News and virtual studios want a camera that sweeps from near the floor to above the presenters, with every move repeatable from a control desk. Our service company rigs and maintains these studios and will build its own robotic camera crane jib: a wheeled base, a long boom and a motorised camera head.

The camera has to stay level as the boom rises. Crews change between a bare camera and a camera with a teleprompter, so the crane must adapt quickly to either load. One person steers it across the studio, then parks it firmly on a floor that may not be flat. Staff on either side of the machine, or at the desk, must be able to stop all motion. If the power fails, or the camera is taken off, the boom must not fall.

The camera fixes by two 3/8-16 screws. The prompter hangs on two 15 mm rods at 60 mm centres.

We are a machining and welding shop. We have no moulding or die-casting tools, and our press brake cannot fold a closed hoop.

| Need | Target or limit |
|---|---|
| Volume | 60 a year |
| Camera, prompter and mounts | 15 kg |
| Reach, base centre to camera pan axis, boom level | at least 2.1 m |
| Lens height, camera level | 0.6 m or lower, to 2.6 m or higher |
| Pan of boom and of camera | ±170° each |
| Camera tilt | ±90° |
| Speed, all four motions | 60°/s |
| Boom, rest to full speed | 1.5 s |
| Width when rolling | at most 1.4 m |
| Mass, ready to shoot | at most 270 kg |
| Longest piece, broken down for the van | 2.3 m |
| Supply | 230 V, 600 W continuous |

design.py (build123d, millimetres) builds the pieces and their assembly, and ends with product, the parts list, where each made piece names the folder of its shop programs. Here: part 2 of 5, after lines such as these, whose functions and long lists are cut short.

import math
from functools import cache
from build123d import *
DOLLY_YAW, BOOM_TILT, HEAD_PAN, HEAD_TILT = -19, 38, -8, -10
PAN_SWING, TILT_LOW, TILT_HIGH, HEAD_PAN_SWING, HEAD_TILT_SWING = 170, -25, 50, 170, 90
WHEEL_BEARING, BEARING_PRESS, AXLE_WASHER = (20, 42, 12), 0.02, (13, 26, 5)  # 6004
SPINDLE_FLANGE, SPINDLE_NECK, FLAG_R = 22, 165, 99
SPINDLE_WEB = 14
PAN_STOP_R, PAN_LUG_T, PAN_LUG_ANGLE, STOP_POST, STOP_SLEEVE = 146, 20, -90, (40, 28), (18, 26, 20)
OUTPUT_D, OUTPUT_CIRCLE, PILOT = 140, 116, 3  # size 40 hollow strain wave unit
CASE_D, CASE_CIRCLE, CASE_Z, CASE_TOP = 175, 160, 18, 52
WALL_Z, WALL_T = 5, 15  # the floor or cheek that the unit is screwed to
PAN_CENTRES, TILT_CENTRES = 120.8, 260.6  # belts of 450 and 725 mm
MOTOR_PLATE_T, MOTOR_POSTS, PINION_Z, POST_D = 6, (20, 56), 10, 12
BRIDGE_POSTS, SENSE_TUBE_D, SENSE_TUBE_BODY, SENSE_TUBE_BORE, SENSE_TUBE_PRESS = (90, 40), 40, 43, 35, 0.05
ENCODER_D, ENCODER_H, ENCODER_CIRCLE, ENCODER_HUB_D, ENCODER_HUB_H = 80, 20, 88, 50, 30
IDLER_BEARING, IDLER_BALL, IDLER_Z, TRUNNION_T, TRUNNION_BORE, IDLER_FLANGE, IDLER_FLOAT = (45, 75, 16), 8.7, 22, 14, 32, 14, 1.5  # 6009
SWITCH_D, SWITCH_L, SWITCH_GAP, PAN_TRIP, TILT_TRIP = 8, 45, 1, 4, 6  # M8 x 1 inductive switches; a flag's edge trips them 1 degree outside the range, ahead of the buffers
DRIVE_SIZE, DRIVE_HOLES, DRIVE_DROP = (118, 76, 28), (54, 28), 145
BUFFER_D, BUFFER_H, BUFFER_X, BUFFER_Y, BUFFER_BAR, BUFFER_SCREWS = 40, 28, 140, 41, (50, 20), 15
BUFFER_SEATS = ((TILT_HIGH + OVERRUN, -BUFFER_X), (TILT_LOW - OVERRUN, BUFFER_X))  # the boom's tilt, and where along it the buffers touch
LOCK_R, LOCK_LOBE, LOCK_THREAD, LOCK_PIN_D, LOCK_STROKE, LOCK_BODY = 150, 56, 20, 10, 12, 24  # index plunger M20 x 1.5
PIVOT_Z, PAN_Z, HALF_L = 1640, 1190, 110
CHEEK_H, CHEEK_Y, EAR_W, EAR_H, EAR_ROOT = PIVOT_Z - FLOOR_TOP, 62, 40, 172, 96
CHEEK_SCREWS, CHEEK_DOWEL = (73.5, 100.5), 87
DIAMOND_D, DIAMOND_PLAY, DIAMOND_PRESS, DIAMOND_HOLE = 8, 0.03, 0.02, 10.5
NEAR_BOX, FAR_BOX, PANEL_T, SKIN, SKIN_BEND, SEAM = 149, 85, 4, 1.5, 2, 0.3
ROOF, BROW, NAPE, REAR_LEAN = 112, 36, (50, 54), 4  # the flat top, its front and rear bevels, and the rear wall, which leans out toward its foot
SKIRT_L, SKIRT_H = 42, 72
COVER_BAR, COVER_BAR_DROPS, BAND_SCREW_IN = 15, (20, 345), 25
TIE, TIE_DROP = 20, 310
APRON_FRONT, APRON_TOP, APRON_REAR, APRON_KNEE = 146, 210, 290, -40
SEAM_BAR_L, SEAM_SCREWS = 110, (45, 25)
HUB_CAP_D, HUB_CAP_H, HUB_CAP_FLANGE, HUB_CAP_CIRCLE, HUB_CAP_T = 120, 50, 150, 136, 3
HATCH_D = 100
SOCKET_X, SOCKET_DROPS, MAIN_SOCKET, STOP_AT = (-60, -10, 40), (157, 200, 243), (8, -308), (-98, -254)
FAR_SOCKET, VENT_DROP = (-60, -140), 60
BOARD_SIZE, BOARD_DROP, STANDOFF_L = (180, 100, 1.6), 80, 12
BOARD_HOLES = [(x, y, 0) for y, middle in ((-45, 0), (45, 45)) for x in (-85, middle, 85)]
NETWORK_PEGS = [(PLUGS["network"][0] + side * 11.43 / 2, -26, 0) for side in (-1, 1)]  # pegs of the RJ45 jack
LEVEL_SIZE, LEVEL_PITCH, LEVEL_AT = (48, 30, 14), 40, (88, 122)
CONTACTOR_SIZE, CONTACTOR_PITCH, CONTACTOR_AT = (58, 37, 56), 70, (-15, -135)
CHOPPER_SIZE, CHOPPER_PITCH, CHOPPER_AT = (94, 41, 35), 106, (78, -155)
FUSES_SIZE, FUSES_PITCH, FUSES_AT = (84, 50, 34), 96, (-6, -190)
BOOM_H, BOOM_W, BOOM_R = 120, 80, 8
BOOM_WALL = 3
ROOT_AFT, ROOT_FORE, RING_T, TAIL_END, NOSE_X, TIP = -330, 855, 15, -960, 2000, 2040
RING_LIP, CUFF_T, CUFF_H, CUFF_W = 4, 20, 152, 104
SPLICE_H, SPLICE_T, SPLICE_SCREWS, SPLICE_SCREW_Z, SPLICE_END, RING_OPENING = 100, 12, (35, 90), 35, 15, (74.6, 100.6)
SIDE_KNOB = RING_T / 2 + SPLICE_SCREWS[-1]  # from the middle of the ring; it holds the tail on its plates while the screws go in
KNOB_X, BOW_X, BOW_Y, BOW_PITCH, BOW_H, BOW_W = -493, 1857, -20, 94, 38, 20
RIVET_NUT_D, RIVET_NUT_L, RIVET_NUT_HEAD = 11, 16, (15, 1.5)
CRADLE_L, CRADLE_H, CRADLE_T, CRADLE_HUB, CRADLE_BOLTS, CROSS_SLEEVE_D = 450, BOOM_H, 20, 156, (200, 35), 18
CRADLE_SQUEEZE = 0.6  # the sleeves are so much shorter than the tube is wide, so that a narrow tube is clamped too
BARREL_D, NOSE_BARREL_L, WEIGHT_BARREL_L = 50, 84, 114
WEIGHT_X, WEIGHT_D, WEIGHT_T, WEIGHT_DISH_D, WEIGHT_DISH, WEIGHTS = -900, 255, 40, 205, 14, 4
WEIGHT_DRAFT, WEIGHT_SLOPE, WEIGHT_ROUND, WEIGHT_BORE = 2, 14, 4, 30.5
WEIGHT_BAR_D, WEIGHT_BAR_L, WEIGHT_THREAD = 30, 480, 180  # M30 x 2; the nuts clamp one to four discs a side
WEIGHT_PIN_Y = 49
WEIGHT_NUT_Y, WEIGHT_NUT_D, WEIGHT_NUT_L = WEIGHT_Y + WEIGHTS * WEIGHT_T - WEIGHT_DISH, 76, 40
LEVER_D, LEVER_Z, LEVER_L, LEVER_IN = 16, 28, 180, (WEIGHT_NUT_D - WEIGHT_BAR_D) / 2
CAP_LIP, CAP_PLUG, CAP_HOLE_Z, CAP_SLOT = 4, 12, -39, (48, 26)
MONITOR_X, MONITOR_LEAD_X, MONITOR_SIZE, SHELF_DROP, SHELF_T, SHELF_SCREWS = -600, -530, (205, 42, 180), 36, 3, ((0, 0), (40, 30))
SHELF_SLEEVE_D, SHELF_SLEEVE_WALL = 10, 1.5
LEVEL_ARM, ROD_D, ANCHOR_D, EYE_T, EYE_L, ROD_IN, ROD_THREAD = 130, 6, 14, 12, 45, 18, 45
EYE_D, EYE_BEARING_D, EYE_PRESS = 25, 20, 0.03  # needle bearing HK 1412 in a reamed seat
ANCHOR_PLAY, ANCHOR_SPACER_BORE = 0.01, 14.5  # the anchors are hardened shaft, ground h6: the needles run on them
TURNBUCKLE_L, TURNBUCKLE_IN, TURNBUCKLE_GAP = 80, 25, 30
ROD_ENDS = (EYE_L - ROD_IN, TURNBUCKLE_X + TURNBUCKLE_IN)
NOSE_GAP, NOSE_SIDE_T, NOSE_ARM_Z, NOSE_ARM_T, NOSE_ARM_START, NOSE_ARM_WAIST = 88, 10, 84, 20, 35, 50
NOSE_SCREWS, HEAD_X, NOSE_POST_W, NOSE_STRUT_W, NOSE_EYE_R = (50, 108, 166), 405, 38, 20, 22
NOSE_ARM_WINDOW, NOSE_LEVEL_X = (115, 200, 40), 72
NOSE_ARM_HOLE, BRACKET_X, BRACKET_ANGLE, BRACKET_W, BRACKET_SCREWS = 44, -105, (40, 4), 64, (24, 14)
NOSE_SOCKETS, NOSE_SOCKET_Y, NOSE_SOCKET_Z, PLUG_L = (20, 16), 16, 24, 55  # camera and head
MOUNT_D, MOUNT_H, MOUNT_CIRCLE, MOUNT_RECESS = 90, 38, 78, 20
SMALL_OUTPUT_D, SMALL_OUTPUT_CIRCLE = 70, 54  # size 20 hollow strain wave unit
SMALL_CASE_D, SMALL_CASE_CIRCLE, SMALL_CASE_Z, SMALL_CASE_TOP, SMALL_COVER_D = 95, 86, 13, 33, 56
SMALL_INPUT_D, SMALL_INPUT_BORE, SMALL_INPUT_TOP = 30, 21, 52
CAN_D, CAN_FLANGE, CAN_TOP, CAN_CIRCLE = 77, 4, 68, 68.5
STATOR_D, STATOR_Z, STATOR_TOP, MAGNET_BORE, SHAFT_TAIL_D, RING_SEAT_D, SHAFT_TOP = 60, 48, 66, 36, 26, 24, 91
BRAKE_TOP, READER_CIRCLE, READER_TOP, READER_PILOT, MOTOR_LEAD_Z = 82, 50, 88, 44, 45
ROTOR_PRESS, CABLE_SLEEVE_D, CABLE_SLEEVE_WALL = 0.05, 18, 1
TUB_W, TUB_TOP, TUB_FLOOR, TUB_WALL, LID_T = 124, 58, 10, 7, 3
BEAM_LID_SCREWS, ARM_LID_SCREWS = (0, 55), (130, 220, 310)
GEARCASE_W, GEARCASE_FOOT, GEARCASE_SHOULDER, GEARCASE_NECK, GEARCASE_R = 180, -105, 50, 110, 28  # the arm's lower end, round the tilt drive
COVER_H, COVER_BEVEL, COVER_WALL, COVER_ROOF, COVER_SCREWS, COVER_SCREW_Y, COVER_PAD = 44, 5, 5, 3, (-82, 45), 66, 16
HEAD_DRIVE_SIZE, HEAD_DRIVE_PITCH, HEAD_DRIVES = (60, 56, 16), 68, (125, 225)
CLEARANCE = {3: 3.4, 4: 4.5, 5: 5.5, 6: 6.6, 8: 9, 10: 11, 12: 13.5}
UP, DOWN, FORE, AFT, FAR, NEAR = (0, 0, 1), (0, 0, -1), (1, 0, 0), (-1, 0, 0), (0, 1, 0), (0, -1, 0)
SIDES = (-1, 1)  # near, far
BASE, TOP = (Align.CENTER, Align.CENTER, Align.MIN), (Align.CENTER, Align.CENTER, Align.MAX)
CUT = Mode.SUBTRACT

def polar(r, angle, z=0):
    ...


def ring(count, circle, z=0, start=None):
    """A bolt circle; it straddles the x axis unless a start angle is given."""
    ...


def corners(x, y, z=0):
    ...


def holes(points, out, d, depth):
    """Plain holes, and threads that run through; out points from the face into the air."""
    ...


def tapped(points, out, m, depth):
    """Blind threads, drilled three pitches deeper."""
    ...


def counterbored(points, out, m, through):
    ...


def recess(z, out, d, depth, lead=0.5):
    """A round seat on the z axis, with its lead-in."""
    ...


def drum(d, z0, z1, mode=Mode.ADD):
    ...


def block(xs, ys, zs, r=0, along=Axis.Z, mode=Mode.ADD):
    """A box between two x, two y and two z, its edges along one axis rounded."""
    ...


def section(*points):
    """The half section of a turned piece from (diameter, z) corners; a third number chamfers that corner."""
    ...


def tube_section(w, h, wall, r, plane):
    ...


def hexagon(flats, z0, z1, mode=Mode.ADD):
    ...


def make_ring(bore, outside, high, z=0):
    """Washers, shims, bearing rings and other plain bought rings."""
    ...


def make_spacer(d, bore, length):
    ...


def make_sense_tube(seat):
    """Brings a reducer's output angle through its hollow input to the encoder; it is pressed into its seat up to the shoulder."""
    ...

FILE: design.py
def make_pan_tube():
    return make_sense_tube(SPINDLE_WEB)


def make_tilt_tube():
    return make_sense_tube(CRADLE_T - PILOT - 0.5)


@cache
def make_encoder_case():
    with BuildPart() as p:
        drum(ENCODER_D, 0, ENCODER_H)
        with PolarLocations(ENCODER_CIRCLE / 2 - 2, 3, 60):
            Box(12, 10, 2, align=BASE)
        block((ENCODER_D / 2 - 2, ENCODER_D / 2 + 16), (-6, 6), (5, 17), 2, Axis.X)
        drum(ENCODER_HUB_D + 0.1, 0, ENCODER_H, CUT)
        holes(ring(3, ENCODER_CIRCLE), DOWN, CLEARANCE[3], 2)
    return p.part


@cache
def make_encoder_hub():
    with BuildPart() as p:
        revolve(section((SENSE_TUBE_D + 0.04, 0.5, 0.5), (ENCODER_HUB_D, 0.5), (ENCODER_HUB_D, ENCODER_HUB_H), (SENSE_TUBE_D + 0.04, ENCODER_HUB_H)), Axis.Z)
        holes([(ENCODER_HUB_D / 2, 0, ENCODER_HUB_H - 5)], FORE, 4, 7)
    return p.part


def make_trunnion():
    """Carries the far side of the boom and passes its cables."""
    journal, _, width = IDLER_BEARING
    with BuildPart() as p:
        revolve(section((TRUNNION_BORE, 0, 2), (OUTPUT_D - 0.1, 0, 0.5), (OUTPUT_D - 0.1, TRUNNION_T, 0.5), (52, TRUNNION_T), (52, IDLER_Z), (journal + 0.01, IDLER_Z),
                        (journal + 0.01, IDLER_Z + width + 3, 1), (TRUNNION_BORE, IDLER_Z + width + 3, 2)), Axis.Z)
        holes(ring(8, OUTPUT_CIRCLE), DOWN, 8, TRUNNION_T)
        holes([(OUTPUT_CIRCLE / 2, 0, 0)], DOWN, 6, TRUNNION_T)
    return p.part


def make_idler_ring(make, grow, mode):
    """A ring of the trunnion's bearing; the balls go with the outer one, as a plain torus."""
    bore, outside, width = IDLER_BEARING
    with BuildPart() as p:
        add(make(*IDLER_BEARING))
        with Locations((0, 0, width / 2)):
            Torus((bore + outside) / 4, IDLER_BALL / 2 + grow, mode=mode)
    return p.part


def tilt_switches(z):
    return [polar(OUTPUT_CIRCLE / 2, angle, z) for angle in (-TILT_HIGH - TILT_TRIP, -TILT_LOW + TILT_TRIP)]


def make_bearing_housing():
    """The reducer locates the boom. Here the outer ring slides, so the far cradle plate gives way to the tube, and is then drawn on to it."""
    seat, width = IDLER_BEARING[1] + 0.03, IDLER_BEARING[2]
    face, top = CASE_Z + IDLER_FLANGE, IDLER_Z + width + IDLER_FLOAT
    with BuildPart() as p:
        revolve(section((OUTPUT_D, CASE_Z), (CASE_D, CASE_Z, 0.5), (CASE_D, face, 1), (92, face), (92, top + 4, 1), (68, top + 4, 0.5), (68, top), (seat, top),
                        (seat, IDLER_Z, 0.5), (OUTPUT_D, IDLER_Z)), Axis.Z)
        holes(ring(8, CASE_CIRCLE, face), UP, CLEARANCE[6], IDLER_FLANGE)
        holes(tilt_switches(face), UP, SWITCH_D, IDLER_FLANGE)
    return p.part


@cache
def make_limit_switch():
    """Senses at z = 0."""
    with BuildPart() as p:
        revolve(section((0, 0), (SWITCH_D, 0, 0.6), (SWITCH_D, SWITCH_L - 8), (6.5, SWITCH_L - 8), (6.5, SWITCH_L), (0, SWITCH_L)), Axis.Z)
    return p.part


@cache
def make_buffer_bar():
    """Spans the fork under the boom; it carries two buffers."""
    wide, thick = BUFFER_BAR
    half = CHEEK_Y - 0.1
    with BuildPart() as p:
        Box(wide, 2 * half, thick)
        holes([(0, side * BUFFER_Y, thick / 2) for side in SIDES], UP, 8, thick)
        for side in SIDES:
            tapped([(k * BUFFER_SCREWS, side * half, 0) for k in SIDES], (0, side, 0), 8, 17)
    return p.part


@cache
def make_buffer():
    """Two of them take the boom's 110 J from full speed in under 4 degrees; cuff and rod eye meet nothing before 56, nor the level payload the floor before -31."""
    with BuildPart() as p:
        revolve(section((0, 2), (BUFFER_D, 2), (BUFFER_D, BUFFER_H, 2), (0, BUFFER_H)), Axis.Z)
    return p.part


@cache
def make_buffer_stud():
    with BuildPart() as p:
        revolve(section((0, -16), (8, -16, 0.8), (8, 0), (BUFFER_D, 0), (BUFFER_D, 2), (0, 2)), Axis.Z)
    return p.part


def make_lock_body():
    """Index plunger; z = 0 lies on the far cheek."""
    bore, shoulder = LOCK_PIN_D + 0.1, LOCK_BODY - 8
    with BuildPart() as p:
        revolve(section((0, -WALL_T), (LOCK_THREAD, -WALL_T, 1), (LOCK_THREAD, 0), (18, 0), (18, LOCK_BODY, 1), (0, LOCK_BODY)), Axis.Z)
        hexagon(24, 0, 10)
        drum(bore, -WALL_T, shoulder, CUT)
        drum(6.1, shoulder, LOCK_BODY, CUT)
    return p.part


def make_lock_pin():
    """Drawn back in its rest position. Let go, it locks the level boom for loading, transport and a change of belt."""
    shoulder, knob = LOCK_BODY - 8, LOCK_BODY + LOCK_STROKE
    with BuildPart() as p:
        revolve(section((0, -WALL_T), (LOCK_PIN_D, -WALL_T, 1), (LOCK_PIN_D, shoulder), (6, shoulder), (6, knob), (20, knob), (20, knob + 8), (31, knob + 13), (31, knob + 22, 3), (0, knob + 22)), Axis.Z)
    return p.part


@cache
def make_servo_drive():
    length, width, high = DRIVE_SIZE
    with BuildPart() as p:
        block((-length / 2, length / 2), (-width / 2, width / 2), (0, 3), 3)
        block((-length / 2 + 11, length / 2 - 11), (-width / 2, width / 2), (3, high), 2, Axis.Y)
        for x in (-36, -12, 12, 36):
            block((x - 9, x + 9), (-width / 2 - 6, -width / 2), (10, 22))
        holes(corners(*DRIVE_HOLES), DOWN, CLEARANCE[4], 3)
    return p.part


@cache
def make_level_sensor():
    length, width, high = LEVEL_SIZE
    with BuildPart() as p:
        block((-length / 2, length / 2), (-width / 2, width / 2), (0, 3), 4)
        block((-15, 15), (-width / 2, width / 2), (3, high), 3)
        holes([(side * LEVEL_PITCH / 2, 0, 0) for side in SIDES], DOWN, CLEARANCE[3], 3)
    return p.part


def footed_case(size, pitch):
    """A case on a foot 3 mm thick, with a hole for M4 in each end."""
    length, width, high = size
    block((-pitch / 2 - 6, pitch / 2 + 6), (-width / 2, width / 2), (0, 3), 3)
    block((-length / 2, length / 2), (-width / 2, width / 2), (3, high), 3)
    holes([(side * pitch / 2, 0, 0) for side in SIDES], DOWN, CLEARANCE[4], 3)


def make_contactor():
    with BuildPart() as p:
        footed_case(CONTACTOR_SIZE, CONTACTOR_PITCH)
        with Locations(*[(side * 16, 0, CONTACTOR_SIZE[2]) for side in SIDES]):  # booted main terminals
            Cylinder(8, 14, align=BASE)
    return p.part


def make_fuse_block():
    with BuildPart() as p:
        footed_case(FUSES_SIZE, FUSES_PITCH)
    return p.part


def make_brake_chopper():
    with BuildPart() as p:
        footed_case(CHOPPER_SIZE, CHOPPER_PITCH)
    return p.part


# ================================================================ housing
def pan_switches(z):
    return [polar(FLAG_R, side * (PAN_SWING + PAN_TRIP), z) for side in SIDES]


def cheek_screws(z):
    return [spot for x in CHEEK_SCREWS for spot in corners(x, CHEEK_Y + WALL_T / 2, z)]


def pan_posts(z):
    return [(y, PAN_CENTRES + x, z) for x, y, _ in corners(*MOTOR_POSTS)] + corners(*BRIDGE_POSTS, z)


def tilt_posts(z):
    return [(y, x - TILT_CENTRES, z) for x, y, _ in corners(*MOTOR_POSTS)]


def drive_holes(z):
    return [(x, y - DRIVE_DROP, z) for x, y, _ in corners(*DRIVE_HOLES)]


def housing_outline(side, skirt=0):
    """From the front foot over the top to the rear foot, as the near or the far cheek sees it. The near cover's foot is drawn in."""
    nape, knee = (-HALF_L, ROOF - NAPE[1]), SKIRT_H - CHEEK_H
    points = [(HALF_L, -CHEEK_H), (HALF_L, ROOF - BROW), (HALF_L - BROW, ROOF), (NAPE[0] - HALF_L, ROOF), nape,
              (-HALF_L - (nape[1] - knee) * math.tan(math.radians(REAR_LEAN)), knee), (skirt - HALF_L, -CHEEK_H)]
    return [(-side * x, y) for x, y in points]


def wall_places(side):
    """Where the cover bars stand behind the rear and the front wall; x points out of the wall."""
    lean = math.tan(math.radians(REAR_LEAN))
    rear = [(-HALF_L - (ROOF - NAPE[1] + drop) * lean, -drop, 180 - REAR_LEAN) for drop in COVER_BAR_DROPS]
    return [Pos(-side * x, y) * Rot(0, 0, turn if side < 0 else 180 - turn) for x, y, turn in rear + [(HALF_L, -drop, 0) for drop in COVER_BAR_DROPS]]


def bar_places(side):
    return [wall * Pos(-SKIN - COVER_BAR / 2, 0) for wall in wall_places(side)]


def bar_spots(side, z):
    return [(place.position.X, place.position.Y, z) for place in bar_places(side)]


def tie_spots(z):
    return [(side * (HALF_L - SKIN - TIE / 2), -TIE_DROP, z) for side in SIDES]


def power_screws(z):
    """Contactor, fuse block and brake chopper."""
    return [(x + side * pitch / 2, y, z) for (x, y), pitch in ((CONTACTOR_AT, CONTACTOR_PITCH), (FUSES_AT, FUSES_PITCH)) for side in SIDES] + [
        (CHOPPER_AT[0], CHOPPER_AT[1] + side * CHOPPER_PITCH / 2, z) for side in SIDES]


def buffer_screws(side, z):
    """The ends of both buffer bars, as the near or the far cheek sees them."""
    spots = [Vector(x + k * BUFFER_SCREWS, -BOOM_H / 2 - BUFFER_H - BUFFER_BAR[1] / 2).rotate(Axis.Z, tilt) for tilt, x in BUFFER_SEATS for k in SIDES]
    return [(-side * spot.X, spot.Y, z) for spot in spots]


def reducer_seat():
    """The pilot, opening and threads that take a reducer's case in a plate of the housing."""
    drum(OUTPUT_D + 2, 0, WALL_T, CUT)
    recess(WALL_T, UP, CASE_D + 0.04, WALL_Z + WALL_T - CASE_Z)
    holes(ring(8, CASE_CIRCLE), DOWN, 6, WALL_T)


def make_housing_floor():
    near, far, cheek = -CHEEK_Y - WALL_T - NEAR_BOX - PANEL_T, CHEEK_Y + WALL_T + FAR_BOX + PANEL_T, -CHEEK_Y - WALL_T - 4
    with BuildPart() as p:
        with BuildSketch() as plan:
            Polygon((HALF_L, near), (HALF_L, far), (-HALF_L, far), (-HALF_L, cheek), (SKIRT_L - HALF_L, cheek), (SKIRT_L - HALF_L, near), align=None)
            fillet(plan.vertices().sort_by_distance((SKIRT_L - HALF_L, cheek, 0))[0], 8)
        extrude(amount=WALL_T)
        reducer_seat()
        counterbored(cheek_screws(0), DOWN, 8, WALL_T)
        holes(corners(CHEEK_DOWEL, CHEEK_Y + WALL_T / 2), DOWN, 6, WALL_T)
        holes(pan_posts(0), DOWN, 5, WALL_T)
        holes(pan_switches(0), DOWN, SWITCH_D, WALL_T)
        holes([(0, PAN_STOP_R, 0)], DOWN, CLEARANCE[12], WALL_T)
        tapped([(LEVEL_AT[0], LEVEL_AT[1] + side * LEVEL_PITCH / 2, WALL_T) for side in SIDES], UP, 3, 7)
        holes(power_screws(0), DOWN, 4, WALL_T)
    return p.part


def fork_side(side):
    """Origin on the tilt axis, y up, z outward. The ear anchors the levelling rod; the far side has a lobe for the tilt lock."""
    with BuildPart() as p:
        with BuildSketch() as plan:
            Polygon(*housing_outline(side)[::-side], align=None)
            fillet(plan.vertices().filter_by_position(Axis.Y, 1 - CHEEK_H, ROOF), SKIN + SKIN_BEND)
            with Locations((0, ROOF)):
                Polygon((EAR_ROOT / 2, 0), (EAR_W / 2, EAR_H - ROOF), (-EAR_W / 2, EAR_H - ROOF), (-EAR_ROOT / 2, 0), align=None)
            fillet(plan.vertices().group_by(Axis.Y)[-1], 22)
            fillet(plan.vertices().filter_by(lambda v: abs(abs(v.X) - EAR_ROOT / 2) + abs(v.Y - ROOF) < 0.01), 10)
            if side > 0:
                SlotCenterPoint((LOCK_R / 2, 0), (LOCK_R, 0), LOCK_LOBE)
                fillet(plan.vertices().filter_by_position(Axis.X, HALF_L, HALF_L + 10).filter_by(lambda v: abs(abs(v.Y) - LOCK_LOBE / 2) < 0.01), 20)
            with Locations((0, -CHEEK_H)):  # room for the pan reducer, its belt and the tilt motor
                RectangleRounded(128, 88, 8, mode=CUT)
                RectangleRounded(90, 420, 8, mode=CUT)
        extrude(amount=WALL_T)
        reducer_seat()
        holes([(0, LEVEL_ARM, 0)], DOWN, ANCHOR_D, WALL_T)
        holes(tie_spots(0), DOWN, CLEARANCE[8], WALL_T)
        counterbored(bar_spots(side, 0), DOWN, 5, WALL_T)
        counterbored(buffer_screws(side, WALL_T), UP, 8, WALL_T)
        if side > 0:
            holes([(LOCK_R, 0, 0)], DOWN, LOCK_THREAD, WALL_T)
        else:
            holes(tilt_posts(0) + corners(*BRIDGE_POSTS), DOWN, 5, WALL_T)
        holes(drive_holes(0), DOWN, 4, WALL_T)
        tapped([(k * x, -CHEEK_H, WALL_T / 2) for k in SIDES for x in CHEEK_SCREWS], NEAR, 8, 20)
        holes([(side * CHEEK_DOWEL, -CHEEK_H, WALL_T / 2)], NEAR, 6, 12)
        holes([(-side * CHEEK_DOWEL, -CHEEK_H, WALL_T / 2)], NEAR, DIAMOND_D, DIAMOND_HOLE)
    return p.part


def make_cheek():
    return fork_side(-1)


def make_far_cheek():
    return fork_side(1)


def make_bar(size, length, m, depth):
    """A square bar along z, tapped at its ends and, for a sheet cover, across."""
    with BuildPart() as p:
        Box(size, size, length, align=BASE)
        tapped([(0, 0, 0)], DOWN, m, depth)
        tapped([(0, 0, length)], UP, m, depth)
        holes([(size / 2, 0, z) for z in (BAND_SCREW_IN, length - BAND_SCREW_IN)], FORE, 4, size)
    return p.part


def make_cheek_tie():
    return make_bar(TIE, 2 * CHEEK_Y, 8, 13)


def make_near_bar():
    return make_bar(COVER_BAR, NEAR_BOX, 5, 13)


def make_far_bar():
    return make_bar(COVER_BAR, FAR_BOX, 5, 13)


def band_screws(side, box):
    return [wall * Pos(0, 0, z) * Rot(0, 90, 0) for wall in wall_places(side) for z in (BAND_SCREW_IN, box - BAND_SCREW_IN)]


def make_band(side, box, front):
    """The front or the rear half of a drive cover's wall. The brake can't close the whole hoop, so the halves are welded on top, and ground flush."""
    outline, seam = housing_outline(side, SKIRT_L * (side < 0)), (0, ROOF)
    with BuildPart() as p:
        with BuildSketch(Plane.XY.offset(SEAM)):
            with BuildLine():
                FilletPolyline(*([*outline[:3], seam] if front else [seam, *outline[3:]]), radius=SKIN + SKIN_BEND)
                offset(amount=SKIN, side=Side.LEFT if side < 0 else Side.RIGHT)
            make_face()
        extrude(amount=box - 2 * SEAM, dir=UP)
        with Locations(*band_screws(side, box)):
            Cylinder(2.5, SKIN, align=TOP, mode=CUT)
    return p.part


def make_near_band():
    return make_band(-1, NEAR_BOX, False)


def make_near_front_band():
    return make_band(-1, NEAR_BOX, True)


def make_far_band():
    return make_band(1, FAR_BOX, False)


def make_far_front_band():
    return make_band(1, FAR_BOX, True)


def apron_screws(side):
    """Two into a cheek tie, and two into the bar in the corner where the aprons meet."""
    corner, out = ((HALF_L, -APRON_TOP - SKIN - TIE / 2), FORE) if side > 0 else ((HALF_L - SKIN - TIE / 2, -APRON_TOP), FAR)
    return [((side * HALF_L, -TIE_DROP, z), (side, 0, 0)) for z in (BAND_SCREW_IN, 2 * CHEEK_Y - BAND_SCREW_IN)] + [
        ((*corner, CHEEK_Y + k * SEAM_SCREWS[side < 0]), out) for k in SIDES]


def make_front_apron():
    """Closes the fork's front, as high as the lowered boom allows; z = 0 is its outer face."""
    with BuildPart() as p:
        block((SEAM, 2 * CHEEK_Y - SEAM), (-CHEEK_H, -APRON_FRONT), (-SKIN, 0), 2)
        holes([(z, y, 0) for (_, y, z), _ in apron_screws(1)], UP, 5, SKIN)
    return p.part


def make_rear_apron():
    """Closes the fork under the boom, and slopes where the tail swings down; it draws out with the boom in place."""
    with BuildPart() as p:
        with BuildSketch(Plane.XY.offset(SEAM)):
            with BuildLine():
                FilletPolyline((-HALF_L, -CHEEK_H), (-HALF_L, -APRON_REAR), (APRON_KNEE, -APRON_TOP), (HALF_L - SKIN - SEAM, -APRON_TOP), radius=SKIN + SKIN_BEND)
                offset(amount=SKIN, side=Side.RIGHT)
            make_face()
        extrude(amount=2 * CHEEK_Y - 2 * SEAM)
        for spot, out in apron_screws(-1):
            holes([spot], out, 5, SKIN)
    return p.part


def make_seam_bar():
    with BuildPart() as p:
        Box(TIE, TIE, SEAM_BAR_L)
        holes([(TIE / 2, 0, side * SEAM_SCREWS[0]) for side in SIDES], FORE, 4, TIE)
        holes([(0, TIE / 2, side * SEAM_SCREWS[1]) for side in SIDES], FAR, 4, TIE)
    return p.part


def panel_outline(side):
    with BuildSketch() as plan:
        Polygon(*housing_outline(side, SKIRT_L * (side < 0))[::-side], align=None)
        fillet(plan.vertices(), SKIN + SKIN_BEND)
    return plan.sketch


def socket_spots(z):
    return [(x, -drop, z) for drop in SOCKET_DROPS for x in SOCKET_X if (x, drop) != (SOCKET_X[0], SOCKET_DROPS[-1])]


def board_spots(z):
    return [(-x, y - BOARD_DROP, z) for x, y, _ in BOARD_HOLES]


def make_near_panel():
    with BuildPart() as p:
        extrude(panel_outline(-1), PANEL_T, dir=UP)
        holes([(0, 0, 0)], DOWN, HATCH_D, PANEL_T)  # the hub cap covers it
        holes(bar_spots(-1, 0), DOWN, CLEARANCE[5], PANEL_T)
        holes(ring(4, HUB_CAP_CIRCLE), DOWN, 4, PANEL_T)
        holes(board_spots(0), DOWN, 4.2, PANEL_T)
        holes(socket_spots(0), DOWN, 12, PANEL_T)
        holes([(*MAIN_SOCKET, 0)], DOWN, 20, PANEL_T)
        holes([(*STOP_AT, 0)], DOWN, 22.3, PANEL_T)  # IEC 60947 22 mm button
    return p.part


def make_far_panel():
    with BuildPart() as p:
        extrude(panel_outline(1), PANEL_T, dir=UP)
        with BuildSketch():
            with Locations((0, -VENT_DROP), (0, VENT_DROP - CHEEK_H)), GridLocations(0, 11, 1, 5):
                SlotOverall(100, 5)
        extrude(amount=PANEL_T, mode=CUT)
        holes(bar_spots(1, 0), DOWN, CLEARANCE[5], PANEL_T)
        holes([(*FAR_SOCKET, 0)], DOWN, 12, PANEL_T)
        holes([(-STOP_AT[0], STOP_AT[1], 0)], DOWN, 22.3, PANEL_T)
    return p.part


def make_hub_cap():
    bore = HUB_CAP_D - 2 * HUB_CAP_T
    with BuildPart() as p:
        revolve(section((bore, 0, 0.5), (HUB_CAP_FLANGE, 0), (HUB_CAP_FLANGE, 5, 1), (HUB_CAP_D, 5), (HUB_CAP_D, HUB_CAP_H, 4), (0, HUB_CAP_H), (0, HUB_CAP_H - 5), (bore, HUB_CAP_H - 5)), Axis.Z)
        holes(ring(4, HUB_CAP_CIRCLE), DOWN, CLEARANCE[4], 5)
    return p.part


@cache
def make_socket(d):
    """A round panel socket whose collar lies on z = 0."""
    with BuildPart() as p:
        revolve(section((0, -14), (d, -14, 0.8), (d, 0), (d + 2, 0), (d + 2, 3), (d, 3), (d, 15, 0.5), (d - 4, 15), (d - 4, 6), (0, 6)), Axis.Z)
        hexagon(d + 3, 0, 3)
    return p.part


def make_cable_plug(d):
    """A keyed plug with its coupling ring, as it sits on a socket."""
    with BuildPart() as p:
        revolve(section((0, 6.2), (d - 4.2, 6.2, 0.5), (d - 4.2, 15), (d, 15), (d, 5), (d + 4, 5, 0.5), (d + 4, 20, 0.5), (d + 1, 20), (d + 1, PLUG_L - 14), (d / 2 + 2, PLUG_L), (0, PLUG_L)), Axis.Z)
    return p.part


@cache
def make_stop_button():
    with BuildPart() as p:
        revolve(section((0, -16), (22, -16, 1), (22, 0), (30, 0), (30, 10, 1), (18, 10), (18, 18), (40, 18, 1), (40, 26), (32, 30), (16, 32), (0, 32)), Axis.Z)
    return p.part


@cache
def make_stop_contacts():
    """Two opening contacts behind a ring nut."""
    with BuildPart() as p:
        drum(29, -14, 0)
        block((-13, 13), (-18, 18), (-42, -14), 2)
        drum(22, -14, 0, CUT)
    return p.part


def make_control_board():
    with BuildPart() as p:
        with BuildSketch():
            RectangleRounded(*BOARD_SIZE[:2], 3)
        extrude(amount=BOARD_SIZE[2])
        holes(BOARD_HOLES + NETWORK_PEGS, DOWN, 3.2, BOARD_SIZE[2])
    return p.part


def make_pin(d, length, m, depth):
    """A pin along z, held between two plates by a screw in each end."""
    with BuildPart() as p:
        revolve(section((0, -length / 2), (d, -length / 2, 0.5), (d, length / 2, 0.5), (0, length / 2)), Axis.Z)
        for side in SIDES:
            tapped([(0, 0, side * length / 2)], (0, 0, side), m, depth)
    return p.part


def make_root_anchor():
    """Is pushed through both ears from outside."""
    return make_pin(ANCHOR_D - ANCHOR_PLAY, 2 * (CHEEK_Y + WALL_T), 8, 18)


def make_root_spacer():
    return make_spacer(20, ANCHOR_SPACER_BORE, CHEEK_Y - EYE_T / 2 - 0.2)


# ================================================================ boom
@cache
def make_cradle_plate():
    """Joins the root tube to the reducer or the trunnion."""
    with BuildPart() as p:
        with BuildSketch() as side:
            RectangleRounded(CRADLE_L, CRADLE_H, 12)
            Circle(CRADLE_HUB / 2)
            fillet(side.vertices().filter_by_position(Axis.X, -CRADLE_HUB / 2, CRADLE_HUB / 2).filter_by(lambda v: abs(v.Y) > 1), 30)
        extrude(amount=CRADLE_T)
        recess(CRADLE_T, UP, OUTPUT_D + 0.04, PILOT)
        recess(CRADLE_T - PILOT, UP, SENSE_TUBE_D, CRADLE_T - PILOT)
        holes([(-LOCK_R, 0, 0)], DOWN, LOCK_PIN_D + 0.2, CRADLE_T)
        counterbored(ring(8, OUTPUT_CIRCLE), DOWN, 8, CRADLE_T)
        counterbored(corners(*CRADLE_BOLTS, CRADLE_T), UP, 10, CRADLE_T)
    return p.part


def make_cross_sleeve():
    """Keeps the root tube from being crushed between the cradle plates."""
    return make_pin(CROSS_SLEEVE_D - 0.05, BOOM_W - CRADLE_SQUEEZE, 10, 19)


def boom_section(x):
    return tube_section(BOOM_W, BOOM_H, BOOM_WALL, BOOM_R, Plane.YZ.offset(x))


def splice_screws(tube, y):
    """A joint's screws on one side of the root tube (-1) or of the outer one (1), x from the middle of the ring."""
    return [(tube * (RING_T / 2 + x), y, side * SPLICE_SCREW_Z) for x in SPLICE_SCREWS for side in SIDES]


def joint_holes(end, way, tube):
    holes([(end + way * (RING_T / 2 + x), y, z) for x, y, z in splice_screws(tube, BOOM_W / 2)], FAR, 10.2, BOOM_W)


def make_root_tube():
    with BuildPart() as p:
        extrude(boom_section(ROOT_AFT), ROOT_FORE - ROOT_AFT)
        holes([(x, BOOM_W / 2, z) for x, z, _ in corners(*CRADLE_BOLTS)], FAR, CROSS_SLEEVE_D, BOOM_W)
        holes([(0, BOOM_W / 2, 0)], FAR, SENSE_TUBE_D, BOOM_WALL)
        joint_holes(ROOT_FORE, 1, -1)
        joint_holes(ROOT_AFT, -1, -1)
    return p.part


def bow_spots(z):
    return [(BOW_X + side * BOW_PITCH / 2, BOW_Y, z) for side in SIDES]


def make_front_tube():
    with BuildPart() as p:
        extrude(boom_section(ROOT_FORE + RING_T), TIP - ROOT_FORE - RING_T)
        holes([(NOSE_X, BOOM_W / 2, 0)], FAR, BARREL_D, BOOM_W)
        joint_holes(ROOT_FORE, 1, 1)
        holes(bow_spots(BOOM_H / 2), UP, RIVET_NUT_D, BOOM_WALL)
    return p.part


def shelf_screws():
    """The monitor bracket's screws on the tail, which slopes under the upright monitor."""
    return [(MONITOR_X + v.X, -BOOM_W / 2, v.Z) for v in (Vector(x, 0, z).rotate(Axis.Y, BOOM_TILT) for x, z in SHELF_SCREWS)]


def make_tail_tube():
    with BuildPart() as p:
        extrude(boom_section(TAIL_END), ROOT_AFT - RING_T - TAIL_END)
        holes([(WEIGHT_X, BOOM_W / 2, 0)], FAR, BARREL_D, BOOM_W)
        joint_holes(ROOT_AFT, -1, 1)
        holes([(KNOB_X, 0, -BOOM_H / 2)], DOWN, RIVET_NUT_D, BOOM_WALL)
        holes([(ROOT_AFT - RING_T / 2 - SIDE_KNOB, -BOOM_W / 2, 0)], NEAR, CLEARANCE[8], BOOM_WALL)
        holes(shelf_screws(), NEAR, SHELF_SLEEVE_D + 0.2, BOOM_W)
        holes([(MONITOR_LEAD_X, 0, BOOM_H / 2)], UP, 14, BOOM_WALL)
    return p.part


def make_splice_plate():
    """Flat bar that bridges two tubes inside. Its screws draw it against their side walls, so it needs no fit."""
    with BuildPart() as p:
        Box(RING_T + 2 * (SPLICE_SCREWS[-1] + SPLICE_END), SPLICE_T, SPLICE_H)
        holes([spot for tube in SIDES for spot in splice_screws(tube, SPLICE_T / 2)], FAR, 10, SPLICE_T)
        holes([(SIDE_KNOB, SPLICE_T / 2, 0)], FAR, 8, SPLICE_T)
    return p.part


def make_joint_ring():
    """Rides on the splice plates; its corners are relieved for their edges."""
    with BuildPart() as p:
        with BuildSketch():
            RectangleRounded(BOOM_W + 2 * RING_LIP, BOOM_H + 2 * RING_LIP, BOOM_R + RING_LIP)
            Rectangle(*RING_OPENING, mode=CUT)
            with Locations(*corners(*(side / 2 - 3.3 for side in RING_OPENING))):
                Circle(5, mode=CUT)
        extrude(amount=RING_T)
    return p.part


def make_cuff():
    """Keeps the root tube's mouth from spreading; the notch passes the levelling rod."""
    with BuildPart() as p:
        with BuildSketch():
            RectangleRounded(CUFF_W, CUFF_H, 20)
            RectangleRounded(BOOM_W + 0.4, BOOM_H + 0.4, BOOM_R + 0.2, mode=CUT)
            with Locations(*[(0, side * (CUFF_H / 2 + 1)) for side in SIDES]):
                Circle(11, mode=CUT)
        extrude(amount=CUFF_T)
    return p.part


def make_boom_cap():
    """Plugs a tube's end from z = 0 down; the cables and their sockets pass its slot."""
    w, h = BOOM_W - 2 * BOOM_WALL - 0.3, BOOM_H - 2 * BOOM_WALL - 0.3
    with BuildPart() as p:
        block((-BOOM_W / 2, BOOM_W / 2), (-BOOM_H / 2, BOOM_H / 2), (0, CAP_LIP), BOOM_R)
        chamfer(p.edges().group_by(Axis.Z)[-1], 1.5)
        block((-w / 2, w / 2), (-h / 2, h / 2), (-CAP_PLUG, 0), BOOM_R - BOOM_WALL)
        chamfer(p.edges().group_by(Axis.Z)[0], 0.8)
        block((3 - w / 2, w / 2 - 3), (3 - h / 2, h / 2 - 3), (-CAP_PLUG, 0), 2, mode=CUT)
        block((-CAP_SLOT[0] / 2, CAP_SLOT[0] / 2), (CAP_HOLE_Z - CAP_SLOT[1] / 2, CAP_HOLE_Z + CAP_SLOT[1] / 2), (0, CAP_LIP), 10, mode=CUT)
    return p.part


def make_tail_knob():
    with BuildPart() as p:
        revolve(section((0, -14), (8, -14, 0.8), (8, 0), (20, 0), (16, 50), (40, 58), (40, 74, 3), (0, 74)), Axis.Z)
        holes(ring(6, 48, 74), UP, 15, 24)
    return p.part


def make_bow_handle():
    """Its feet stand on z = 0; the front section is carried and guided by it."""
    half = BOW_PITCH / 2
    with BuildPart() as p:
        block((-half - 10, half + 10), (-BOW_W / 2, BOW_W / 2), (-BOW_H, BOW_H), 24, Axis.Y)
        block((10 - half, half - 10), (-BOW_W / 2, BOW_W / 2), (9 - BOW_H, BOW_H - 9), 14, Axis.Y, CUT)
        split(bisect_by=Plane.XY)
        holes([(side * half, 0, BOW_H) for side in SIDES], UP, CLEARANCE[8], BOW_H)
        holes([(side * half, 0, BOW_H) for side in SIDES], UP, 14, BOW_H - 8)
    return p.part

def make_weight_barrel():
    half, bore = WEIGHT_BARREL_L / 2, WEIGHT_BAR_D + 0.2
    with BuildPart() as p:
        revolve(section((bore, -half), (BARREL_D - 0.1, -half, 0.4), (BARREL_D - 0.1, half, 0.4), (bore, half)), Axis.Z)
        holes([(BARREL_D / 2, 0, WEIGHT_PIN_Y)], FORE, 6, BARREL_D)
    return p.part


def make_weight_bar():
    """A cross pin keeps it in the barrel, and from turning with the nuts."""
    with BuildPart() as p:
        revolve(section((0, -WEIGHT_BAR_L / 2), (WEIGHT_BAR_D, -WEIGHT_BAR_L / 2, 1.5), (WEIGHT_BAR_D, WEIGHT_BAR_L / 2, 1.5), (0, WEIGHT_BAR_L / 2)), Axis.Z)
        holes([(WEIGHT_BAR_D / 2, 0, WEIGHT_PIN_Y)], FORE, 6, WEIGHT_BAR_D)
    return p.part


def weight_disc():
    """As cast: the rim is drafted from its middle, and a shallow cone in each side starts the drill and leads the bar in."""
    face, dish = WEIGHT_D / 2 - WEIGHT_T / 2 * math.tan(math.radians(WEIGHT_DRAFT)), WEIGHT_DISH_D / 2
    half = [(0, WEIGHT_DISH + 1.5), (WEIGHT_BORE / 2, WEIGHT_DISH + 1.5), (WEIGHT_BORE / 2 + 1.5, WEIGHT_DISH), (dish - WEIGHT_SLOPE, WEIGHT_DISH), (dish, 0), (face, 0)]
    with BuildPart() as p:
        with BuildSketch(Plane.XZ) as profile:
            Polygon(*half, (WEIGHT_D / 2, WEIGHT_T / 2), *[(r, WEIGHT_T - z) for r, z in half[::-1]], align=None)
            fillet(profile.vertices().filter_by_position(Axis.X, WEIGHT_BORE, face + 0.01), WEIGHT_ROUND)
        revolve(axis=Axis.Z)
    return p.part


def make_weight():
    with BuildPart() as p:
        add(weight_disc())
        drum(WEIGHT_BORE, 0, WEIGHT_T, CUT)
    return p.part


def make_weight_nut():
    with BuildPart() as p:
        revolve(section((WEIGHT_BAR_D, 0), (WEIGHT_NUT_D, 0, 1), (WEIGHT_NUT_D, WEIGHT_NUT_L, 3), (WEIGHT_BAR_D, WEIGHT_NUT_L)), Axis.Z)
        holes([(WEIGHT_NUT_D / 2, 0, LEVER_Z)], FORE, LEVER_D, WEIGHT_NUT_D / 2)
    return p.part


def make_lever():
    """Turns the nut home; twisted in, its brass tip bites on the bar and locks the nut."""
    with BuildPart() as p:
        revolve(section((0, -LEVER_IN), (12, -LEVER_IN), (12, 2 - LEVER_IN), (LEVER_D, 2 - LEVER_IN, 1), (LEVER_D, LEVER_L - 60), (20, LEVER_L - 58), (24, LEVER_L, 5), (0, LEVER_L)), Axis.Z)
    return p.part


def make_nut_lock():
    """Locks the near nut, which is run home by hand, with its brass tip on the bar."""
    with BuildPart() as p:
        revolve(section((0, -LEVER_IN), (12, -LEVER_IN), (12, 2 - LEVER_IN), (LEVER_D, 2 - LEVER_IN, 1), (LEVER_D, 2, 1), (0, 2)), Axis.Z)
        hexagon(8, -6, 2, CUT)
    return p.part


def make_bracket_sleeve():
    """Keeps the monitor's screws from crushing the tail."""
    with BuildPart() as p:
        drum(SHELF_SLEEVE_D, 0, BOOM_W - 0.1)
        drum(SHELF_SLEEVE_D - 2 * SHELF_SLEEVE_WALL, 0, BOOM_W, CUT)
    return p.part


def make_monitor_bracket():
    """y = 0 lies on the tail's side."""
    reach = MONITOR_SIZE[1] + 22
    with BuildPart() as p:
        with BuildSketch(Plane.YZ.offset(-60)):
            with BuildLine():
                FilletPolyline((0, 50), (0, -SHELF_DROP - SHELF_T), (-reach, -SHELF_DROP - SHELF_T), radius=SHELF_T + 4)
                offset(amount=SHELF_T, side=Side.RIGHT)
            make_face()
        extrude(amount=120)
        holes([(x, 0, z) for x, z in SHELF_SCREWS], FAR, CLEARANCE[6], SHELF_T)
        holes([(side * 30, -reach + MONITOR_SIZE[1] / 2 + 4, -SHELF_DROP) for side in SIDES], UP, CLEARANCE[6], SHELF_T)
    return p.part


def make_monitor():
    """Stands on z = 0, its screen toward -y, a battery plate and hood on its left."""
    length, deep, high = MONITOR_SIZE
    with BuildPart() as p:
        block((-length / 2, length / 2), (-deep / 2, deep / 2), (0, high), 8, Axis.Y)
        block((10 - length / 2, length / 2 - 10), (-deep / 2, 3 - deep / 2), (32, high - 12), 2, Axis.Y, CUT)
        block((-length / 2 - 62, -length / 2), (4 - deep / 2, deep / 2), (0, high - 36), 5, Axis.Y)
        holes([(x, -deep / 2, 16) for x in range(-75, 76, 30)], NEAR, 11, 1.5)
        holes([(side * 30, 0, 0) for side in SIDES], DOWN, 6, 10)
    return p.part


def make_rod_eye():
    with BuildPart() as p:
        with BuildSketch() as side:
            Circle(EYE_D / 2)
            Rectangle(EYE_L, 14, align=(Align.MIN, Align.CENTER))
            fillet(side.vertices().filter_by_position(Axis.X, 1, 11), 10)
        extrude(amount=EYE_T / 2, both=True)
        holes([(0, 0, EYE_T / 2)], UP, EYE_BEARING_D - EYE_PRESS, EYE_T)
        tapped([(EYE_L, 0, 0)], FORE, ROD_D, ROD_IN + 4)
    return p.part


def make_eye_bearing():
    """Greased needles let the eye turn freely under load, so that the rod's thread is pulled and never bent."""
    bore, half = ANCHOR_D + 0.03, EYE_T / 2
    with BuildPart() as p:
        revolve(section((bore, -half, 0.3), (EYE_BEARING_D, -half, 0.8), (EYE_BEARING_D, half, 0.8), (bore, half, 0.3)), Axis.Z)
    return p.part


def make_levelling_rod():
    with BuildPart() as p:
        drum(ROD_D, *ROD_ENDS)
    return p.part


def make_turnbuckle():
    """Right-handed on the rod, left-handed on its stud: a turn tips the nose by 0.9 degrees."""
    with BuildPart() as p:
        hexagon(10, 0, TURNBUCKLE_L)
        drum(ROD_D, 0, TURNBUCKLE_L, CUT)
    return p.part


def make_turnbuckle_stud():
    with BuildPart() as p:
        drum(ROD_D, TURNBUCKLE_L - TURNBUCKLE_IN, TURNBUCKLE_L + TURNBUCKLE_GAP + ROD_IN)
    return p.part


# ================================================================ nose
def make_nose_barrel():
    half, seat, width = NOSE_BARREL_L / 2, WHEEL_BEARING[1] - BEARING_PRESS, WHEEL_BEARING[2]
    with BuildPart() as p:
        revolve(section((seat, -half, 0.5), (BARREL_D - 0.1, -half, 0.5), (BARREL_D - 0.1, half, 0.5), (seat, half, 0.5), (seat, half - width), (37, half - width), (37, width - half), (seat, width - half)), Axis.Z)
    return p.part


def make_nose_pin():
    return make_pin(WHEEL_BEARING[0] - 0.01, NOSE_GAP, 10, 19)


def make_nose_anchor():
    return make_pin(ANCHOR_D - ANCHOR_PLAY, NOSE_GAP, 8, 18)


def make_nose_spacer():
    return make_spacer(20, ANCHOR_SPACER_BORE, (NOSE_GAP - EYE_T) / 2 - 0.2)


def make_nose_side():
    """An open truss. Origin on the nose pivot, y up; the post takes the levelling rod, and the strut props the arm."""
    top, fore, post = NOSE_ARM_Z + NOSE_ARM_T, NOSE_SCREWS[-1] + 20, NOSE_POST_W / 2
    reach = Vector(fore, NOSE_ARM_Z - 4)
    slope = math.atan2(reach.Y, reach.X) + math.asin(NOSE_EYE_R / reach.length)
    under = lambda x, inset=0: reach.Y + (x - fore) * math.tan(slope) + inset / math.cos(slope)
    tip = fore - (NOSE_STRUT_W / math.cos(slope) + 2) / math.tan(slope)
    with BuildPart() as p:
        with BuildSketch() as side:
            Polygon((-NOSE_EYE_R, under(-NOSE_EYE_R)), (fore, reach.Y), (fore, top), (post, top), (post, LEVEL_ARM + 14), (-post, LEVEL_ARM + 14), align=None)
            fillet(side.vertices().sort_by(Axis.Y)[0], NOSE_EYE_R - 1)
            fillet(side.vertices().group_by(Axis.Y)[-1], 10)
            fillet(side.vertices().filter_by_position(Axis.X, post - 1, fore + 1).filter_by_position(Axis.Y, reach.Y - 1, top + 1), 5)
            with BuildSketch(mode=Mode.PRIVATE) as window:
                Polygon((post - 3, under(post - 3, NOSE_STRUT_W)), (tip, reach.Y - 2), (post - 3, reach.Y - 2), align=None)
                fillet(window.vertices(), 6)
            add(window.sketch, mode=CUT)
        extrude(amount=NOSE_SIDE_T)
        holes([(0, 0, 0)], DOWN, 10.2, NOSE_SIDE_T)
        holes([(0, LEVEL_ARM, 0)], DOWN, 8.2, NOSE_SIDE_T)
        holes([(x, NOSE_ARM_Z + NOSE_ARM_T / 2, 0) for x in NOSE_SCREWS], DOWN, 8.2, NOSE_SIDE_T)
    return p.part


def make_nose_arm():
    """Origin on the head's pan axis, z = 0 its underside."""
    root, wide, waist = NOSE_ARM_START - HEAD_X, NOSE_GAP / 2, NOSE_ARM_WAIST / 2
    first, last, across = NOSE_ARM_WINDOW
    shoulder, neck = last - HEAD_X, last + 65 - HEAD_X
    with BuildPart() as p:
        with BuildSketch() as plan:
            Polygon((root, -wide), (shoulder, -wide), (neck, -waist), (0, -waist), (0, waist), (neck, waist), (shoulder, wide), (root, wide), align=None)
            Circle(MOUNT_D / 2 + 5)
            fillet(plan.vertices().filter_by_position(Axis.X, neck - 1, 0), 40)
        extrude(amount=NOSE_ARM_T)
        block((first - HEAD_X, last - HEAD_X), (-across / 2, across / 2), (0, NOSE_ARM_T), 12, mode=CUT)  # the boom's cables rise through it
        recess(0, DOWN, MOUNT_D + 0.04, PILOT)
        drum(NOSE_ARM_HOLE, 0, NOSE_ARM_T, CUT)  # passes the head's plugs
        tapped([(BRACKET_X - BRACKET_SCREWS[0], side * BRACKET_SCREWS[1], NOSE_ARM_T) for side in SIDES], UP, 5, 11)
        counterbored(ring(6, MOUNT_CIRCLE, NOSE_ARM_T), UP, 6, NOSE_ARM_T)
        tapped([(NOSE_LEVEL_X - HEAD_X + side * LEVEL_PITCH / 2, 0, NOSE_ARM_T) for side in SIDES], UP, 3, 7)
        for side in SIDES:
            tapped([(x - HEAD_X, side * wide, NOSE_ARM_T / 2) for x in NOSE_SCREWS], (0, side, 0), 8, 17.5)
    return p.part


def nose_sockets():
    return [(0, NOSE_SOCKET_Z, side * NOSE_SOCKET_Y) for side in SIDES]


def make_socket_bracket():
    """An angle across the nose arm, x aft and y up. The head is unplugged here."""
    leg, wall = BRACKET_ANGLE
    with BuildPart() as p:
        with BuildSketch():
            Polygon((0, 0), (leg, 0), (leg, wall), (wall, wall), (wall, leg), (0, leg), align=None)
        extrude(amount=BRACKET_W / 2, both=True)
        holes([(BRACKET_SCREWS[0], 0, side * BRACKET_SCREWS[1]) for side in SIDES], NEAR, CLEARANCE[5], wall)
        for spot, d in zip(nose_sockets(), NOSE_SOCKETS):
            holes([spot], AFT, d, wall)
    return p.part


def make_head_mount():
    """z = 0 lies on the pan reducer's output."""
    top = MOUNT_H - PILOT
    with BuildPart() as p:
        revolve(section((SMALL_OUTPUT_D + 0.04, -PILOT, 0.5), (MOUNT_D - 0.08, -PILOT, 1), (MOUNT_D - 0.08, top, 0.5), (66, top, 0.5), (66, top - MOUNT_RECESS),
                        (CABLE_SLEEVE_D + 0.06, top - MOUNT_RECESS, 1), (CABLE_SLEEVE_D + 0.06, 0, 0.5), (SMALL_OUTPUT_D + 0.04, 0)), Axis.Z)
        holes(ring(6, SMALL_OUTPUT_CIRCLE), DOWN, CLEARANCE[5], top - MOUNT_RECESS)
        tapped(ring(6, MOUNT_CIRCLE, top), UP, 6, 16.5)
    return p.part


def make_cable_sleeve():
    """Keeps the head's cables off the spinning rotor shaft."""
    with BuildPart() as p:
        drum(CABLE_SLEEVE_D, -SHAFT_TOP - 3, MOUNT_H - PILOT - MOUNT_RECESS)
        drum(CABLE_SLEEVE_D - 2 * CABLE_SLEEVE_WALL, -SHAFT_TOP - 3, MOUNT_H, CUT)
    return p.part


# ================================================================ head drives
@cache
def make_head_reducer_output():
    with BuildPart() as p:
        revolve(section((SMALL_INPUT_D + 0.2, 0), (SMALL_OUTPUT_D, 0, 0.5), (SMALL_OUTPUT_D, 22), (SMALL_INPUT_D + 0.2, 22)), Axis.Z)
        holes(ring(6, SMALL_OUTPUT_CIRCLE), DOWN, 5, 12)
    return p.part


@cache
def make_head_reducer_case():
    with BuildPart() as p:
        revolve(section((SMALL_OUTPUT_D + 0.1, SMALL_CASE_Z), (SMALL_CASE_D, SMALL_CASE_Z, 0.5), (SMALL_CASE_D, SMALL_CASE_TOP), (SMALL_COVER_D, SMALL_CASE_TOP), (SMALL_COVER_D, 42, 0.5),
                        (SMALL_INPUT_D + 0.1, 42), (SMALL_INPUT_D + 0.1, 22.1), (SMALL_OUTPUT_D + 0.1, 22.1)), Axis.Z)
        holes(ring(6, SMALL_CASE_CIRCLE, SMALL_CASE_TOP), UP, CLEARANCE[4], SMALL_CASE_TOP)
    return p.part


def make_head_reducer_input():
    return make_ring(SMALL_INPUT_BORE, SMALL_INPUT_D, SMALL_INPUT_TOP - 2, 2)


def make_motor_can():
    face = SMALL_CASE_TOP + CAN_FLANGE
    with BuildPart() as p:
        revolve(section((SMALL_COVER_D + 0.04, SMALL_CASE_TOP, 0.5), (SMALL_CASE_D, SMALL_CASE_TOP), (SMALL_CASE_D, face, 0.5), (CAN_D, face), (CAN_D, CAN_TOP, 0.5),
                        (STATOR_D + 0.06, CAN_TOP, 0.5), (STATOR_D + 0.06, STATOR_Z), (SMALL_COVER_D + 0.04, STATOR_Z)), Axis.Z)
        holes(ring(6, SMALL_CASE_CIRCLE, face), UP, CLEARANCE[4], CAN_FLANGE)
        tapped(ring(3, CAN_CIRCLE, CAN_TOP), UP, 3, 7)
        holes([polar(CAN_D / 2, 0, MOTOR_LEAD_Z)], FORE, 5, 12)  # the motor's leads leave from the room under the stator
    return p.part


def make_rotor_shaft():
    """Pressed on the reducer's input; magnets, brake hub and encoder ring each stop on a shoulder."""
    with BuildPart() as p:
        revolve(section((SMALL_INPUT_D - ROTOR_PRESS, 43, 0.5), (39, 43), (39, STATOR_Z + 1), (MAGNET_BORE - 0.04, STATOR_Z + 1), (MAGNET_BORE - 0.04, STATOR_TOP, 0.5), (SHAFT_TAIL_D - 0.04, STATOR_TOP),
                        (SHAFT_TAIL_D - 0.04, BRAKE_TOP + 1, 0.3), (RING_SEAT_D - 0.04, BRAKE_TOP + 1), (RING_SEAT_D - 0.04, SHAFT_TOP, 0.3), (SMALL_INPUT_BORE, SHAFT_TOP, 0.5),
                        (SMALL_INPUT_BORE, SMALL_INPUT_TOP), (SMALL_INPUT_D - ROTOR_PRESS, SMALL_INPUT_TOP)), Axis.Z)
    return p.part


@cache
def make_brake():
    """Its spigot centres it in the stator's seat, and its recess centres the encoder's reader."""
    spigot = CAN_TOP - 1.5
    with BuildPart() as p:
        revolve(section((34.2, CAN_TOP), (52, CAN_TOP), (52, spigot), (STATOR_D + 0.02, spigot, 0.3), (STATOR_D + 0.02, CAN_TOP), (CAN_D, CAN_TOP), (CAN_D, CAN_TOP + 3), (60, CAN_TOP + 3),
                        (60, BRAKE_TOP), (34.2, BRAKE_TOP)), Axis.Z)
        recess(BRAKE_TOP, UP, READER_PILOT + 0.04, 2, 0.3)
        holes(ring(3, CAN_CIRCLE, CAN_TOP), DOWN, CLEARANCE[3], 3)
        holes(ring(3, READER_CIRCLE, BRAKE_TOP), UP, 3, 6)
    return p.part


@cache
def make_encoder_reader():
    spigot = BRAKE_TOP - 1.5
    with BuildPart() as p:
        revolve(section((39.4, spigot), (READER_PILOT, spigot, 0.3), (READER_PILOT, BRAKE_TOP), (60, BRAKE_TOP), (60, READER_TOP), (39.4, READER_TOP)), Axis.Z)
        holes(ring(3, READER_CIRCLE, READER_TOP), UP, CLEARANCE[3], READER_TOP - BRAKE_TOP)
    return p.part


@cache
def make_head_drive():
    length, width, high = HEAD_DRIVE_SIZE
    with BuildPart() as p:
        block((-HEAD_DRIVE_PITCH / 2 - 4, HEAD_DRIVE_PITCH / 2 + 4), (-width / 2, width / 2), (0, 3), 3)
        block((-length / 2, length / 2), (-width / 2, width / 2), (3, high), 2)
        for x, y, _ in corners(18, 16):
            block((x - 7, x + 7), (y - 5, y + 5), (high, high + 5))
        holes([(side * HEAD_DRIVE_PITCH / 2, 0, 0) for side in SIDES], DOWN, CLEARANCE[3], 3)
    return p.part


# ================================================================ head
def tub_outline(length, z, inset=0):
    """Round about a joint's axis, and square at the corner of the head."""
    with BuildSketch(Plane.XY.offset(z)) as plan:
        Circle(TUB_W / 2 - inset)
        Rectangle(length, TUB_W - 2 * inset, align=(Align.MIN, Align.CENTER))
        if inset:
            fillet(plan.vertices().group_by(Axis.X)[-1], 12)
    return plan.sketch


def gearcase_corners(neck):
    """The arm's wide lower end, and its slim column as far as neck."""
    half = [(GEARCASE_FOOT, GEARCASE_W / 2), (GEARCASE_SHOULDER, GEARCASE_W / 2), *[(x, TUB_W / 2) for x in sorted({GEARCASE_NECK, neck})]]
    return [(x, -y) for x, y in half] + half[::-1]


def rim_screws(along, z):
    return [(x, side * (TUB_W - TUB_WALL) / 2, z) for x in along for side in SIDES]


def beam_lid_screws(z):
    return [(-(TUB_W - TUB_WALL) / 2, 0, z), *rim_screws(BEAM_LID_SCREWS, z)]


def cover_screws(z):
    return [(x, side * COVER_SCREW_Y, z) for x in COVER_SCREWS for side in SIDES]


def tub(outside, inside):
    """A milled arm of the head, open toward +z, with the seat of a reducer in its floor."""
    floor = WALL_Z + TUB_FLOOR
    extrude(outside, TUB_TOP - WALL_Z, dir=UP)
    extrude(inside, TUB_TOP - floor, dir=UP, mode=CUT)
    holes([(0, 0, floor)], UP, SMALL_CASE_D + 0.04, floor - SMALL_CASE_Z)
    drum(SMALL_OUTPUT_D + 2, WALL_Z, floor, CUT)
    holes(ring(6, SMALL_CASE_CIRCLE, WALL_Z), DOWN, 4, TUB_FLOOR)
